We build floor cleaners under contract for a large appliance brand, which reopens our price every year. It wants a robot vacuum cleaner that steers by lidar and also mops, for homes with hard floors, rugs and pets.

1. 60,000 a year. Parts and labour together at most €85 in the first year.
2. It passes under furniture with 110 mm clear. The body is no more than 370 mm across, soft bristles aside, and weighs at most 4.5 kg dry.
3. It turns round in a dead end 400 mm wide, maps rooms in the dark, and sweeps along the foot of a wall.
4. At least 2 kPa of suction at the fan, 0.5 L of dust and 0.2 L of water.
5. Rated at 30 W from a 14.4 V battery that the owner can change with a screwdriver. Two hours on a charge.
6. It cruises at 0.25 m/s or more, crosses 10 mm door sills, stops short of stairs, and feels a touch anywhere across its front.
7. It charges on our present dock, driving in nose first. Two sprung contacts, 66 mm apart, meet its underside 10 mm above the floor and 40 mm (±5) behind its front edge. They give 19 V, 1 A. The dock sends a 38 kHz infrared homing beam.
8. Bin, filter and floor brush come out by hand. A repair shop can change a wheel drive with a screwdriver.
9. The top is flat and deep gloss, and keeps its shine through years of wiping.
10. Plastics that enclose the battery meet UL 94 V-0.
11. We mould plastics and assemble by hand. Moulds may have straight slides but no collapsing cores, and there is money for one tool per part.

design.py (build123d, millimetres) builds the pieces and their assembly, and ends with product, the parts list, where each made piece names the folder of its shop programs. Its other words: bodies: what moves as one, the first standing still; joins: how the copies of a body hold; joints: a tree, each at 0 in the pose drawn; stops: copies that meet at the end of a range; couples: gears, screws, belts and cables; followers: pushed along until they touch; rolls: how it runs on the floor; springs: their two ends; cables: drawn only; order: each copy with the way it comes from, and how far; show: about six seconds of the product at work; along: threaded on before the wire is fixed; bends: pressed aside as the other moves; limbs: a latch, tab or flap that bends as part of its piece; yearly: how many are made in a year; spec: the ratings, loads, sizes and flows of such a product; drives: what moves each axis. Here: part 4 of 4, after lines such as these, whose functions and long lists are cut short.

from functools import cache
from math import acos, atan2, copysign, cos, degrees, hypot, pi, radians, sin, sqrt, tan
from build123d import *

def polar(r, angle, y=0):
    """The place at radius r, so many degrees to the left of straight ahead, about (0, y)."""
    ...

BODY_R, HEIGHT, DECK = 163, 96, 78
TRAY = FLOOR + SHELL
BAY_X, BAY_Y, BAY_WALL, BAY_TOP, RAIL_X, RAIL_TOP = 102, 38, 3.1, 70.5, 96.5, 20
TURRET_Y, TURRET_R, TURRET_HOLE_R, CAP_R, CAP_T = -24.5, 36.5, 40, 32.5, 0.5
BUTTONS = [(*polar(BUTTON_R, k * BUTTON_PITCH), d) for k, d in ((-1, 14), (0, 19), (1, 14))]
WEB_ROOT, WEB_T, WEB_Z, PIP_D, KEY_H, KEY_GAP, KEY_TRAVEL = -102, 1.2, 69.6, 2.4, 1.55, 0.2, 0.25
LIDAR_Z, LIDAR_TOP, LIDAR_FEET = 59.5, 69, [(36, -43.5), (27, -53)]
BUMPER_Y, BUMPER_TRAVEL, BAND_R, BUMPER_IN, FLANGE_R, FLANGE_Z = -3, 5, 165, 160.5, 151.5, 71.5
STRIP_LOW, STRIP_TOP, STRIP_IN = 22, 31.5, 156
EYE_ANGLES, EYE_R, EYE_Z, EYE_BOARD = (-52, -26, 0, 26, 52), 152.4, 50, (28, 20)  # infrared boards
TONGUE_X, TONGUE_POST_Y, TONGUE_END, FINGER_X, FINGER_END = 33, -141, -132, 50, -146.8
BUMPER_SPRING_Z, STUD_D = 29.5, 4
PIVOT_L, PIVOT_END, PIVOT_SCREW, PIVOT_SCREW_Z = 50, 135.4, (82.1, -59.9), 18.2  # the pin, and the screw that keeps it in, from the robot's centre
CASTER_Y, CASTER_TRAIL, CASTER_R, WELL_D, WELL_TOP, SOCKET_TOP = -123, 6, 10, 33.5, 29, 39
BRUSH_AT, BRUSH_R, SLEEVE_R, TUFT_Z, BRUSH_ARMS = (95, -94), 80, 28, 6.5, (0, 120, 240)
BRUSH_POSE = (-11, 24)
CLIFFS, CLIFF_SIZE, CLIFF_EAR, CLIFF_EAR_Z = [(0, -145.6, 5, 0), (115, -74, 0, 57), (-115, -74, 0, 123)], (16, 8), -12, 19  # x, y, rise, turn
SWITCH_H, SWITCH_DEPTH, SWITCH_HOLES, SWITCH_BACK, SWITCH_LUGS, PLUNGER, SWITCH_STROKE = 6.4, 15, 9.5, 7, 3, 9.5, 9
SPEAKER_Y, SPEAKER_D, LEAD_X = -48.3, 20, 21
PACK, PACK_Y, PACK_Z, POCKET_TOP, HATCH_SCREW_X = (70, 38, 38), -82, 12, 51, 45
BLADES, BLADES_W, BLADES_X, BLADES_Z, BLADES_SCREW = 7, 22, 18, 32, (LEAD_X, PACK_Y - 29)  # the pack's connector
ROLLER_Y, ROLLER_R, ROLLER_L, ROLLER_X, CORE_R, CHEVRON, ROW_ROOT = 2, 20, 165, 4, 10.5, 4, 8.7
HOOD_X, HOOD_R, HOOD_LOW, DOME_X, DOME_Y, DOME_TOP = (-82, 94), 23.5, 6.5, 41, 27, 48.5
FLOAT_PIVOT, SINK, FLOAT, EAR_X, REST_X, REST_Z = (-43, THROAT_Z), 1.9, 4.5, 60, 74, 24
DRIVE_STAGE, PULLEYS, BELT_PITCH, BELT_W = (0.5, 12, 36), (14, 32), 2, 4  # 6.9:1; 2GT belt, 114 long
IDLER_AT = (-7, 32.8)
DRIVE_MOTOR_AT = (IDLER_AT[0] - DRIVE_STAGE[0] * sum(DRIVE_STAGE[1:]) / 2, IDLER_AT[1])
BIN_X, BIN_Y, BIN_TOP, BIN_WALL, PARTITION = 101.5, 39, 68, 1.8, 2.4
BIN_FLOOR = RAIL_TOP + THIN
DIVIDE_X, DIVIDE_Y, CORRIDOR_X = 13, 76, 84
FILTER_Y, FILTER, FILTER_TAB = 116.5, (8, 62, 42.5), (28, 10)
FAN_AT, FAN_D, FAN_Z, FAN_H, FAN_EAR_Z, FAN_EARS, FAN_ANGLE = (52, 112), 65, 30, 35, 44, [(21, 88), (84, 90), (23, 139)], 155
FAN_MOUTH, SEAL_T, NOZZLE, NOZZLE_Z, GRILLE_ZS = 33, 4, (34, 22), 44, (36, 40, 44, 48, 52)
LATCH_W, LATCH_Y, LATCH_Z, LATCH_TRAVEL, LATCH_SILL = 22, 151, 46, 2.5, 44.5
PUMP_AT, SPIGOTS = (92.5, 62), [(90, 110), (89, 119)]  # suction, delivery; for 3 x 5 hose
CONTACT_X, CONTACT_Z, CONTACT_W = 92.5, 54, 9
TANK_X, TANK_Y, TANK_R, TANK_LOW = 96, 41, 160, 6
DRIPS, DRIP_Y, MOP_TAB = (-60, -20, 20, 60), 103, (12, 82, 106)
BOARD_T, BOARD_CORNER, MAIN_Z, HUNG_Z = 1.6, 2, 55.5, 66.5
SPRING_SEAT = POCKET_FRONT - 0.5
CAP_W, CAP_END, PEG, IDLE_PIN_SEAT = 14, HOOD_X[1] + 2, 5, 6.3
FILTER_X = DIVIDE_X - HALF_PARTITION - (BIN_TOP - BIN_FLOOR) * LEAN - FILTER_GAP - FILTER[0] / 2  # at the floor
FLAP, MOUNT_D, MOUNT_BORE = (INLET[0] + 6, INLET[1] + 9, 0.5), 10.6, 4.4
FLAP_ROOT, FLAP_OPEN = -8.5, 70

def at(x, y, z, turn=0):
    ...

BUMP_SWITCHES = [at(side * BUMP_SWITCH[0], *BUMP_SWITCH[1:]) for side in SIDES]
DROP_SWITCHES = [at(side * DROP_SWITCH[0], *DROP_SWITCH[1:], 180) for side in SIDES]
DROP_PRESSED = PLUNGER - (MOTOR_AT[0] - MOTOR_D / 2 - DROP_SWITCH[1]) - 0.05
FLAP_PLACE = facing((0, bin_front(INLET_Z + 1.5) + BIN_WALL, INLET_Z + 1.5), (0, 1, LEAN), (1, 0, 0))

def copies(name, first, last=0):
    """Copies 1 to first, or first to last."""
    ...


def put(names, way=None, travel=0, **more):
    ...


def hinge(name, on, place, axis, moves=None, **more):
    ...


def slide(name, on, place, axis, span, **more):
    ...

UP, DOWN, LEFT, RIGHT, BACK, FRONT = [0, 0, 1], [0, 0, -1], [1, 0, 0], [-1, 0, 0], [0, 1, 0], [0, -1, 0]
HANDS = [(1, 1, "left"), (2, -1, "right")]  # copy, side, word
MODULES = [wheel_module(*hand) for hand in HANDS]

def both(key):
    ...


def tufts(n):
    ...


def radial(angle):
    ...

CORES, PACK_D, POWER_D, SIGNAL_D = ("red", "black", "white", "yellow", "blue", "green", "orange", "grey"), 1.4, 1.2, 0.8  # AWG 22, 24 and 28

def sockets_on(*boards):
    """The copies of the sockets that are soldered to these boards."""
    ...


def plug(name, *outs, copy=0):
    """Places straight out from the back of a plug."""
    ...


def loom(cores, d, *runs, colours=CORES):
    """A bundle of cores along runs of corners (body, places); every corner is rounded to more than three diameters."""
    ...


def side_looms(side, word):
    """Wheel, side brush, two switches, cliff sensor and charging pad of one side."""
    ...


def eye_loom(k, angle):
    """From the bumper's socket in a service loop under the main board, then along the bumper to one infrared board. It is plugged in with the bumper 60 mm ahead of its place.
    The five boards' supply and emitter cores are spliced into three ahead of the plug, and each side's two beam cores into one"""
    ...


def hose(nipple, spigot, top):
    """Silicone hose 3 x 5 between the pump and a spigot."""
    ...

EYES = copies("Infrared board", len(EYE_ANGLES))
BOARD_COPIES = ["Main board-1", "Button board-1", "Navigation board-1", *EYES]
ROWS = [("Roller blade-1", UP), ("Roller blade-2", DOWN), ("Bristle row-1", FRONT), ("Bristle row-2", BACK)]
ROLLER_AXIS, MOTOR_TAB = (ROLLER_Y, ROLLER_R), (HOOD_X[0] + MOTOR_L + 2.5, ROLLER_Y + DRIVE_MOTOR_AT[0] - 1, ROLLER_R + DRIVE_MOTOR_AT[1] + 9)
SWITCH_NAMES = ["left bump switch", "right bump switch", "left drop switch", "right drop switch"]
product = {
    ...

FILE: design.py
    "bodies": {
        "frame": ["Chassis-1"],
        **MODULES[0]["bodies"], **MODULES[1]["bodies"],
        "caster": ["Caster fork-1", "Caster stem-1", "Caster clip-1", "Caster pin-1"],
        "caster roller": ["Caster roller-1"],
        **{f"{word} brush": [f"Brush shaft-{n}", f"Brush hub-{n}", f"Brush screw-{n}", *tufts(n)] for n, _, word in HANDS},
        "hood": ["Roller hood-1", "Roller guard-1", "Guard lip-1", "Throat boot-1", "Drive case-1", "Drive cover-1", "Roller motor-1", "Belt-1", "Felt washer-1", "Gear pin-5", "Bush-3",
                 "Bearing outer-3", "Idle bearing outer-1", "Idle cap-1", *copies("Drive case screw", 2), *copies("Drive cover screw", 3), *copies("Roller motor screw", 2)],
        "roller": ["Roller core-1", "Drive plug-1", "Idle plug-1", "Idle pin-1", "Idle bearing inner-1", "Roller pulley-1", "Bearing inner-3", *[row for row, _ in ROWS]],
        "idler": ["Idler gear-1"],
        "roller motor": ["Roller armature-1", "Motor pinion-3"],
        "lidar": ["Lidar rotor-1"],
        "bumper": ["Bumper-1", "Window-1", "Bumper strip-1", *EYES, *sockets_on(*EYES), *copies("Strip screw", 6)],
        **{name: [f"Switch plunger-{k}"] for k, name in enumerate(SWITCH_NAMES, 1)},
        "bin": ["Bin-1", "Bin lid-1", "Fan cover-1", "Blower-1", "Blower seal-1", "Filter frame-1", "Filter pleats-1", "Inlet flap-1", "Latch spring-1", "Bin contacts-1", "Pump-1", "Pump screw-1",
                "Lid seal-1", "Filter seal-1", "Fill plug-1", "Tank vent-1", "Tank-1", "Mop plate-1", "Mop cloth-1", *copies("Stud washer", 3), *copies("Hook tape", 2), *copies("Fan cover screw", 3), *copies("Blower mount", 6)],
        "fan": ["Impeller-1"],
        "latch": ["Latch-1"],
    },
    "joins": [
        *both("joins"),
        *[[a, b, "glue"] for a, b in (
            ("Top panel-1", "Top cover-1"),  # with elastic adhesive, in its bed only
            ("Cap disc-1", "Turret guard-1"), ("Window-1", "Bumper-1"), ("Speaker-1", "Chassis-1"), ("Battery pad-1", "Chassis-1"),
            ("Drive plug-1", "Roller core-1"), ("Idle plug-1", "Roller core-1"), ("Guard lip-1", "Roller guard-1"),
            ("Throat boot-1", "Roller hood-1"), ("Fan cover-1", "Bin-1"),
            ("Inlet flap-1", "Bin-1"),  # along its upper edge
            ("Throat seal-1", "Throat frame-1"), ("Lid seal-1", "Bin lid-1"), ("Filter seal-1", "Filter frame-1"), ("Tank vent-1", "Fill plug-1"), *[(washer, "Tank-1") for washer in copies("Stud washer", 3)],
            ("Bin contacts-1", "Bin-1"), ("Blower seal-1", "Blower-1"), ("Filter pleats-1", "Filter frame-1"),
            *[(row, "Roller core-1") for row, _ in ROWS], *[(eye, "Bumper-1") for eye in EYES])],
        *[[a, b, "press"] for a, b in (
            ("Caster stem-1", "Caster fork-1"), ("Caster pin-1", "Caster fork-1"), ("Motor pinion-3", "Roller armature-1"), ("Bush-3", "Drive cover-1"),
            ("Bearing outer-3", "Drive case-1"), ("Bearing inner-3", "Roller pulley-1"), ("Idle pin-1", "Idle plug-1"), ("Idle bearing inner-1", "Idle pin-1"),
            ("Idle bearing outer-1", "Idle cap-1"), ("Fill plug-1", "Bin-1"), *[("Mop plate-1", washer) for washer in copies("Stud washer", 3)])],
        *[[tuft, f"Brush hub-{n}", "overmould"] for n in (1, 2) for tuft in tufts(n)],
        *[join for tape in copies("Hook tape", 2) for join in ([tape, "Mop plate-1", "glue"], [tape, "Mop cloth-1", "sew"])],  # the cloth's loops cling to the hooks and peel off
        *[[pad, "Chassis-1", "stake"] for pad in copies("Charging pad", 2)],  # by two folded tabs
        *[[name, board, "solder"] for board in BOARD_COPIES for name in sockets_on(board)],
        ["Bin lid-1", "Bin-1", "rests"],  # its foam band also grips the walls
        ["Roller guard-1", "Roller hood-1", "snap"],
        ["Tank-1", "Bin-1", "weld"],
    ],
    "joints": [
        *both("joints"),
        hinge("caster", "frame", (0, CASTER_Y, WELL_TOP + 5), UP),
        hinge("caster roller", "caster", (0, CASTER_Y + CASTER_TRAIL, CASTER_R), LEFT),
        *[hinge(f"{word} brush", "frame", (side * BRUSH_AT[0], BRUSH_AT[1], 18), [0, 0, -side]) for _, side, word in HANDS],
        hinge("hood", "frame", (0, *FLOAT_PIVOT), LEFT, range=[-SINK, FLOAT], holds_by="load", lifted=True),
        hinge("roller", "hood", (ROLLER_X, *ROLLER_AXIS), LEFT),
        hinge("idler", "hood", (HOOD_X[0] - 6, ROLLER_Y + IDLER_AT[0], ROLLER_R + IDLER_AT[1]), LEFT),
        hinge("roller motor", "hood", (HOOD_X[0], ROLLER_Y + DRIVE_MOTOR_AT[0], ROLLER_R + DRIVE_MOTOR_AT[1]), LEFT),
        hinge("lidar", "frame", (0, TURRET_Y, LIDAR_TOP), UP),
        slide("bumper", "frame", (0, TONGUE_POST_Y, STRIP_LOW + 1), BACK, [0, BUMPER_TRAVEL]),  # struck at a flank it also yaws in its slots
        *[slide(name, "frame", tuple((place * at(0, 0, SWITCH_H / 2)).position), way, span)
          for name, place, way, span in zip(SWITCH_NAMES, BUMP_SWITCHES + DROP_SWITCHES, (BACK, BACK, FRONT, FRONT), [[0, SWITCH_STROKE]] * 2 + [[-DROP_PRESSED, SWITCH_STROKE - DROP_PRESSED]] * 2)],
        slide("bin", "frame", (0, 80, RAIL_TOP), BACK, [0, 130], comes_out=True, after={"latch": LATCH_TRAVEL}),
        hinge("fan", "bin", (*FAN_AT, NOZZLE_Z), UP),
        slide("latch", "bin", (0, LATCH_Y + 4.5, LATCH_Z + 10), DOWN, [0, LATCH_TRAVEL]),
    ],
    "stops": [
        *both("stops"),
        {"joint": "hood", "at": -SINK, "between": ["Roller hood-1", "Chassis-1"]}, {"joint": "hood", "at": FLOAT, "between": ["Roller hood-1", "Top cover-1"]},
        *[{"joint": "bumper", "at": end, "between": ["Bumper strip-1", "Chassis-1"]} for end in (0, BUMPER_TRAVEL)],
        {"joint": "bin", "at": 0, "between": ["Bin-1", "Chassis-1"]},
        {"joint": "latch", "at": 0, "between": ["Latch-1", "Fan cover-1"]}, {"joint": "latch", "at": LATCH_TRAVEL, "between": ["Latch-1", "Bin-1"]},
    ],
    "couples": [
        *both("couples"),
        {"follows": "idler", "drive": "roller", "between": ["Idler gear-1", "Roller pulley-1"], "belt": "Belt-1"},
        {"follows": "roller motor", "drive": "idler", "ratio": -DRIVE_STAGE[2] / DRIVE_STAGE[1], "between": ["Motor pinion-3", "Idler gear-1"]},
    ],
    "followers": [{"joint": name, "between": [f"Switch plunger-{k}", other], "toward": -1}
                  for k, (name, other) in enumerate(zip(SWITCH_NAMES, ["Bumper strip-1"] * 2 + copies("Wheel motor", 2)), 1)],
    "bends": [["Throat boot-1", "Throat frame-1"]],
    "limbs": [{"name": "flap", "of": "Inlet flap-1", "box": [[-FLAP[0], FLAP_ROOT, -1], [FLAP[0], FLAP[1], 2]], "at": list((FLAP_PLACE * at(0, FLAP_ROOT, FLAP[2] / 2)).position), "axis": LEFT, "range": [0, FLAP_OPEN]}]
    + [{"name": f"{word} button", "of": "Button web-1", "box": [[x - d / 2 - 1, y - d / 2 - 1, HUNG_Z], [x + d / 2 + 1, WEB_ROOT - 0.2, DECK]],
               "at": [x, WEB_ROOT, WEB_Z + WEB_T / 2], "axis": LEFT, "range": [0, round(degrees((KEY_GAP + KEY_TRAVEL) / (WEB_ROOT - y + PIP_D)), 2)]} for word, (x, y, d) in zip(("wireless", "power", "dock"), BUTTONS)],
    "springs": [
        *both("springs"),
        *[{"copy": f"Bumper spring-{n}", "from": ["bumper", [side * TONGUE_X, TONGUE_END, BUMPER_SPRING_Z]], "to": ["frame", [side * TONGUE_X, SPRING_SEAT, BUMPER_SPRING_Z]]} for n, side, _ in HANDS],
        {"copy": "Latch spring-1", "from": ["bin", [0, LATCH_Y + 4.5, BIN_FLOOR]], "to": ["latch", [0, LATCH_Y + 4.5, LATCH_Z]]},
    ],
    "drives": [
        *both("drives"),
        *[{"joint": f"{word} brush", "by": [f"Brush gearmotor-{n}", f"Brush shaft-{n}"], "rated": 0.03, "peak": 0.1, "speed": 900} for n, _, word in HANDS],
        {"joint": "roller", "by": ["Roller motor-1", "Roller armature-1"], "rated": 0.05, "peak": 0.2, "speed": 7200},
        {"joint": "lidar", "by": ["Lidar base-1", "Lidar rotor-1"], "rated": 0.003, "peak": 0.01, "speed": 1800},
        {"joint": "fan", "by": ["Blower-1", "Impeller-1"], "rated": 0.0055, "peak": 0.015, "speed": 132000},
    ],
    # Rails: pack 14.4 V (16.8 V full), 2 A running and 6 A peak through a 7 A fuse, on three 3 A blades, cores and XH contacts a pole; 7 cores with the thermistor.
    # Dock 19 V 1 A at the two pads. It feeds the controller's converter directly, and a BQ24650, which charges by itself, a flat pack too: 0.8 A up to 16.8 V, within the thermistor's window.
    # 5 V 1.2 A from the step-down converter for lidar, navigation board and speaker; 3.3 V 0.3 A from it for controller, gyro and sensors. The power key switches the converter on and the controller holds it; off, the pack gives 0.06 mA.
    # The 12 V motors and the pump are pulsed down from the pack's rail. Wheel motors, limited to 0.85 A: a DRV8870 bridge each, 6 cores with the encoder. Side brushes 0.3 A and roller 2 A: a MOSFET and a shunt that senses a jam each, 2 cores; the side brushes have resettable fuses too.
    # Blower 1.1 A (its own driver; speed in, tacho out), pump 0.05 A (a MOSFET) and the bin's presence: 6 cores to the bay's spring contacts (in a seven-way plug, so that it can't change places with a wheel's), then leads within the bin, where a link ties the presence pad to the ground pad. Their supply is switched off while the bin is out, and has a 1.5 A resettable fuse.
    # Bump and drop switches 2 cores, cliff sensors 4 cores, infrared boards with their dock receivers 5 cores, keys 8 cores: inputs of the controller. Lidar 4 cores to the navigation board, which has
    # 8 cores to the main board. Speaker 2 cores from its amplifier. There is no stop button: the power key, the drop switches and the pack's protection cut the drives.
    "cables": [
        *[lead for _, side, word in HANDS for lead in side_looms(side, word)],
        *[lead for k, angle in enumerate(EYE_ANGLES) for lead in eye_loom(k, angle)],
        *loom(BLADES, PACK_D, ("frame", plug("battery", 8) + [(LEAD_X, -136, BLADES_Z + 8), (LEAD_X, PACK_Y - PACK[1] / 2 - 6.5, BLADES_Z + 8)])),
        *loom(4, SIGNAL_D, ("frame", plug("nose cliff", 6) + [(37, -134, 48), (27, -141, 36), (22, -141, 29), (16, CLIFFS[0][1], 23), (CLIFF_SIZE[0] / 2, CLIFFS[0][1], 23)])),
        # The three leads to the boards under the cover have service loops: they are plugged in with the cover held 120 mm above the chassis.
        *loom(8, SIGNAL_D, ("frame", plug("keys", 6) + [(-43, -131, 44), (-40, -110, 44), (-8, -109, 44), (-8, -114, 52), (-28, -115, 52), (-28, -134, 50)] + plug("buttons", 6)[::-1])),
        *loom(8, SIGNAL_D, ("frame", plug("link", 5) + [(59, -57.5, 24), (85, -57.5, 24), (85, -57.5, 50), (68, -56, 50), (69, -39, 50)] + plug("navigation", 6)[::-1])),
        *loom(4, SIGNAL_D, ("frame", plug("lidar", 5) + [(50, -13, 54), (50, 23, 54), (78, 23, 54), (78, 12, 54), (57, 8, 54), (57, TURRET_Y, 54), (45, TURRET_Y, 54), (45, TURRET_Y, LIDAR_Z + 3), (38.7, TURRET_Y, LIDAR_Z + 3)])),
        *loom(2, SIGNAL_D, ("frame", plug("speaker", 6) + [(-33, -47.5, 52.5), (-8, -46, 52), (-8, -46, TRAY + 3.6)])),
        *loom(2, POWER_D, ("frame", plug("roller", 12)), ("hood", [(MOTOR_TAB[0], -36, MOTOR_TAB[2]), MOTOR_TAB])),
        *loom(6, POWER_D, ("frame", plug("bin", 9) + [(56, -50, 55.5), (66, -26, 55), (CONTACT_X, 6, 56), (CONTACT_X, BAY_Y - 7, 57)])),
        *loom(4, POWER_D, ("bin", [(CONTACT_X - 4.8, BIN_Y + 4, 65), (CONTACT_X - 4.8, 81.5, 65), (66, 81.5, 62), (FAN_AT[0] + 7.6, FAN_AT[1] - 16.3, 62)])),
        *loom(2, SIGNAL_D, ("bin", [(CONTACT_X, BIN_Y + 4, 57), (CONTACT_X, 52, 57), (CONTACT_X, 52, BIN_FLOOR + 15)])),
        *loom(1, SIGNAL_D, ("bin", [(CONTACT_X + 3.5, BIN_Y + y, CONTACT_Z + z) for y, z in ((4, 3), (9, 3), (9, 11), (4, 11))]), colours=["black"]),  # the presence link
        *hose(14, SPIGOTS[0], 59), *hose(6, SPIGOTS[1], 64.5),
    ],
    "rolls": {"along": FRONT, "wheels": [["left wheel", "Tyre-1"], ["right wheel", "Tyre-2"], ["caster roller", "Caster roller-1"]]},
    "order": [
        *both("order"),
        *[{"group": board.lower(), "steps": [put(board), put(sockets_on(board), way, 10)]} for board, way in zip(BOARD_COPIES, [UP, UP, DOWN, *map(radial, EYE_ANGLES)])],
        {"group": "caster", "steps": [put("Caster fork-1"), put("Caster stem-1", DOWN, 40), put("Caster roller-1", DOWN, 20), put("Caster pin-1", LEFT, 30)]},
        *[{"group": f"{word} brush", "steps": [put(f"Brush hub-{n}"), *[put(tuft, radial(pose + arm), 20) for tuft, arm in zip(tufts(n), BRUSH_ARMS)]]}  # the hub is moulded round its tufts
          for (n, _, word), pose in zip(HANDS, BRUSH_POSE)],
        {"group": "roller", "steps": [
            put("Roller core-1"), *[put(row, way, 10) for row, way in ROWS], put("Drive plug-1", RIGHT, 15), put("Idle plug-1", LEFT, 15), put("Idle pin-1", LEFT, 20),
            put(["Idle bearing inner-1", "Idle bearing outer-1"], LEFT, 10), put("Idle cap-1", LEFT, 10)]},
        {"group": "guard", "steps": [put("Roller guard-1"), put("Guard lip-1", FRONT, 8)]},
        {"group": "drive cover", "steps": [put("Drive cover-1"), put("Bush-3", LEFT, 10)]},
        {"group": "throat frame", "steps": [put("Throat frame-1"), put("Throat seal-1", BACK, 10)]},
        {"group": "roller module", "steps": [  # the endless belt goes on with its two pulleys
            put("Roller hood-1"), put("Drive case-1", RIGHT, 20), put(copies("Drive case screw", 2), RIGHT, 25), put(["Roller motor-1", "Roller armature-1"], path=[[8, 0, 0], [0, 0, 30]]),
            put(copies("Roller motor screw", 2), RIGHT, 20), put(["Bearing inner-3", "Bearing outer-3"], RIGHT, 20), put("Gear pin-5", RIGHT, 20), put("Motor pinion-3", RIGHT, 15),
            put("Idler gear-1", RIGHT, 20), put("Roller pulley-1", RIGHT, 30), put("Belt-1", in_place="wound"), put("@drive cover", RIGHT, 10), put(copies("Drive cover screw", 3), RIGHT, 15),
            put("Felt washer-1", path=[[10, 0, 0], [0, 0, -35]]), put("@roller", path=[[PEG + 0.3, 0, 0], [0, 0, -45]]), put("@guard", DOWN, 25), put("Throat boot-1", BACK, 15)]},
        {"group": "top", "steps": [
            put("Top cover-1"), put("Turret guard-1", UP, 15), put(copies("Turret screw", 3), DOWN, 55), put("Cap disc-1", UP, 5), put("Top panel-1", UP, 30), put("Button web-1", DOWN, 55),
            put("@button board-1", DOWN, 45), put("@navigation board-1", DOWN, 45), put(copies("Hung board screw", 8), DOWN, 50)]},
        {"group": "bumper", "steps": [put("Bumper-1"), put("Window-1", FRONT, 170), *[put(f"@{eye.lower()}", DOWN, 35) for eye in EYES]]},
        {"group": "filter", "steps": [put("Filter frame-1"), put("Filter pleats-1", RIGHT, 12), put("Filter seal-1", LEFT, 10)]},
        {"group": "lid", "steps": [put("Bin lid-1"), put("Lid seal-1", DOWN, 10)]},
        {"group": "plug", "steps": [put("Fill plug-1"), put("Tank vent-1", DOWN, 10)]},
        {"group": "blower", "steps": [put(["Blower-1", "Impeller-1"]), put("Blower seal-1", radial(FAN_ANGLE), 10)]},
        {"group": "mop", "steps": [put("Mop plate-1"), put(copies("Hook tape", 2), DOWN, 5), put("Mop cloth-1", DOWN, 5)]},
        {"group": "bin", "steps": [
            put("Bin-1"), put("Tank-1", DOWN, 20), put("Inlet flap-1", path=[[0, 5, 0], [0, 0, 50]]), put("Pump-1", UP, 50), put("Pump screw-1", UP, 50), put("Bin contacts-1", UP, 20),
            put(copies("Blower mount", 3), UP, 30), put("@blower", UP, 45), put(copies("Blower mount", 4, 6), UP, 30), put("Latch spring-1", UP, 50), put("Latch-1", UP, 30),
            put("Fan cover-1", UP, 30), put(copies("Fan cover screw", 3), UP, 35), put("@filter", UP, 50), put("@lid", UP, 10), put("@plug", UP, 10), put(copies("Stud washer", 3), DOWN, 10), put("@mop", DOWN, 10)]},
        put("Chassis-1"), put(copies("Charging pad", 2), DOWN, 15), put("Speaker-1", UP, 65), put(copies("Cliff sensor", 3), UP, 65), put(copies("Cliff screw", 3), UP, 65),
        put("@caster", DOWN, 40), put("Caster clip-1", RIGHT, 12),
        *[put([f"Brush gearmotor-{n}", f"Brush shaft-{n}"], UP, 65) for n in (1, 2)], put(copies("Gearmotor screw", 4), UP, 65),
        put("Battery connector-1", UP, 30), put("Connector screw-1", UP, 40),
        *[step for n, side, word in HANDS for step in (put(f"@{word} module", UP, 80), put(f"Pivot pin-{n}", path=[[-side * (PIVOT_L - 3.5), 0, 0], [0, 0, 60]]))],  # a slip fit, pushed in and drawn by hand
        put(copies("Pivot screw", 2), UP, 60),
        put(copies("Wheel spring", 2), UP, 20), put(copies("Spring post screw", 2), UP, 15), *[put(f"Horn screw-{n}", [side, 0, 0], 25) for n, side, _ in HANDS],
        put("Bumper strip-1", UP, 60), put(copies("Tongue screw", 2), UP, 55), put(copies("Bumper spring", 2), UP, 50),
        *[put([f"Switch-{k}", f"Switch plunger-{k}"], UP, 50) for k in (1, 2, 3, 4)], put(copies("Switch screw", 8), UP, 55),
        put(copies("Counterweight", 2), UP, 45), put(copies("Counterweight screw", 2), DOWN, 30),
        put("@throat frame", UP, 60), put("@roller module", UP, 80), put(copies("Hood screw", 2), UP, 65), put("Bay contacts-1", UP, 25),
        put("@bin", BACK, 130),  # it may as well go in last, its latch riding under the cover's rim
        put("@main board-1", UP, 25), put(copies("Main board screw", 4), UP, 30), put(["Lidar base-1", "Lidar rotor-1"], UP, 20), put(copies("Lidar screw", 4), UP, 45),
        put("@top", UP, 70), put(copies("Cover screw", 6), DOWN, 75), put("@bumper", FRONT, 190), put(copies("Strip screw", 6), DOWN, 40),
        put("Battery pad-1", DOWN, 55), put("Battery-1", DOWN, 55), put("Battery cover-1", DOWN, 20), put(copies("Battery cover screw", 2), DOWN, 25),
        *[put(f"@{word} brush", DOWN, 20) for _, _, word in HANDS], put(copies("Brush screw", 2), DOWN, 15),
    ],
    "show": [
        {"move": {"lidar": 360, "left brush": 180, "right brush": 180, "roller": 180, "fan": 720, "flap": FLAP_OPEN}, "seconds": 1, "steady": True},
        {"move": {"roll": 260, "lidar": 1440, "left brush": 900, "right brush": 900, "roller": 1260, "fan": 3600}, "seconds": 2.5, "steady": True},
        {"move": {"roll": 265, "bumper": BUMPER_TRAVEL, "hood": FLOAT, "lidar": 1620, "left brush": 1020, "right brush": 1020, "roller": 1440, "fan": 4000}, "seconds": 0.5, "steady": True},
        {"move": {"roll": 80, "bumper": 0, "hood": 0, "caster": 180, "lidar": 2520, "left brush": 1560, "right brush": 1560, "roller": 2160, "fan": 6480}, "seconds": 2, "steady": True},
    ],
    "spec": {"size": [330, 330, HEIGHT], "grams": 4000, "volts": 14.4, "watts": 30, "run_hours": 2, "flows": [
        {"of": "air", "in": [0, ROLLER_Y + 17, 9], "out": [FILTER_X - FILTER[0], FILTER_Y, NOZZLE_Z], "open": {"flap": FLAP_OPEN}},  # from the floor to the filter; suction lifts the flap
        {"of": "air", "in": [DIVIDE_X + 3, FILTER_Y, FAN_Z], "out": [*polar(BODY_R - 1, FAN_ANGLE), NOZZLE_Z]},  # from behind the filter to the grille
        {"of": "water", "in": [*SPIGOTS[1], BIN_FLOOR + 6], "out": [DRIPS[0], DRIP_Y, TANK_LOW - 1.2]}]},
}
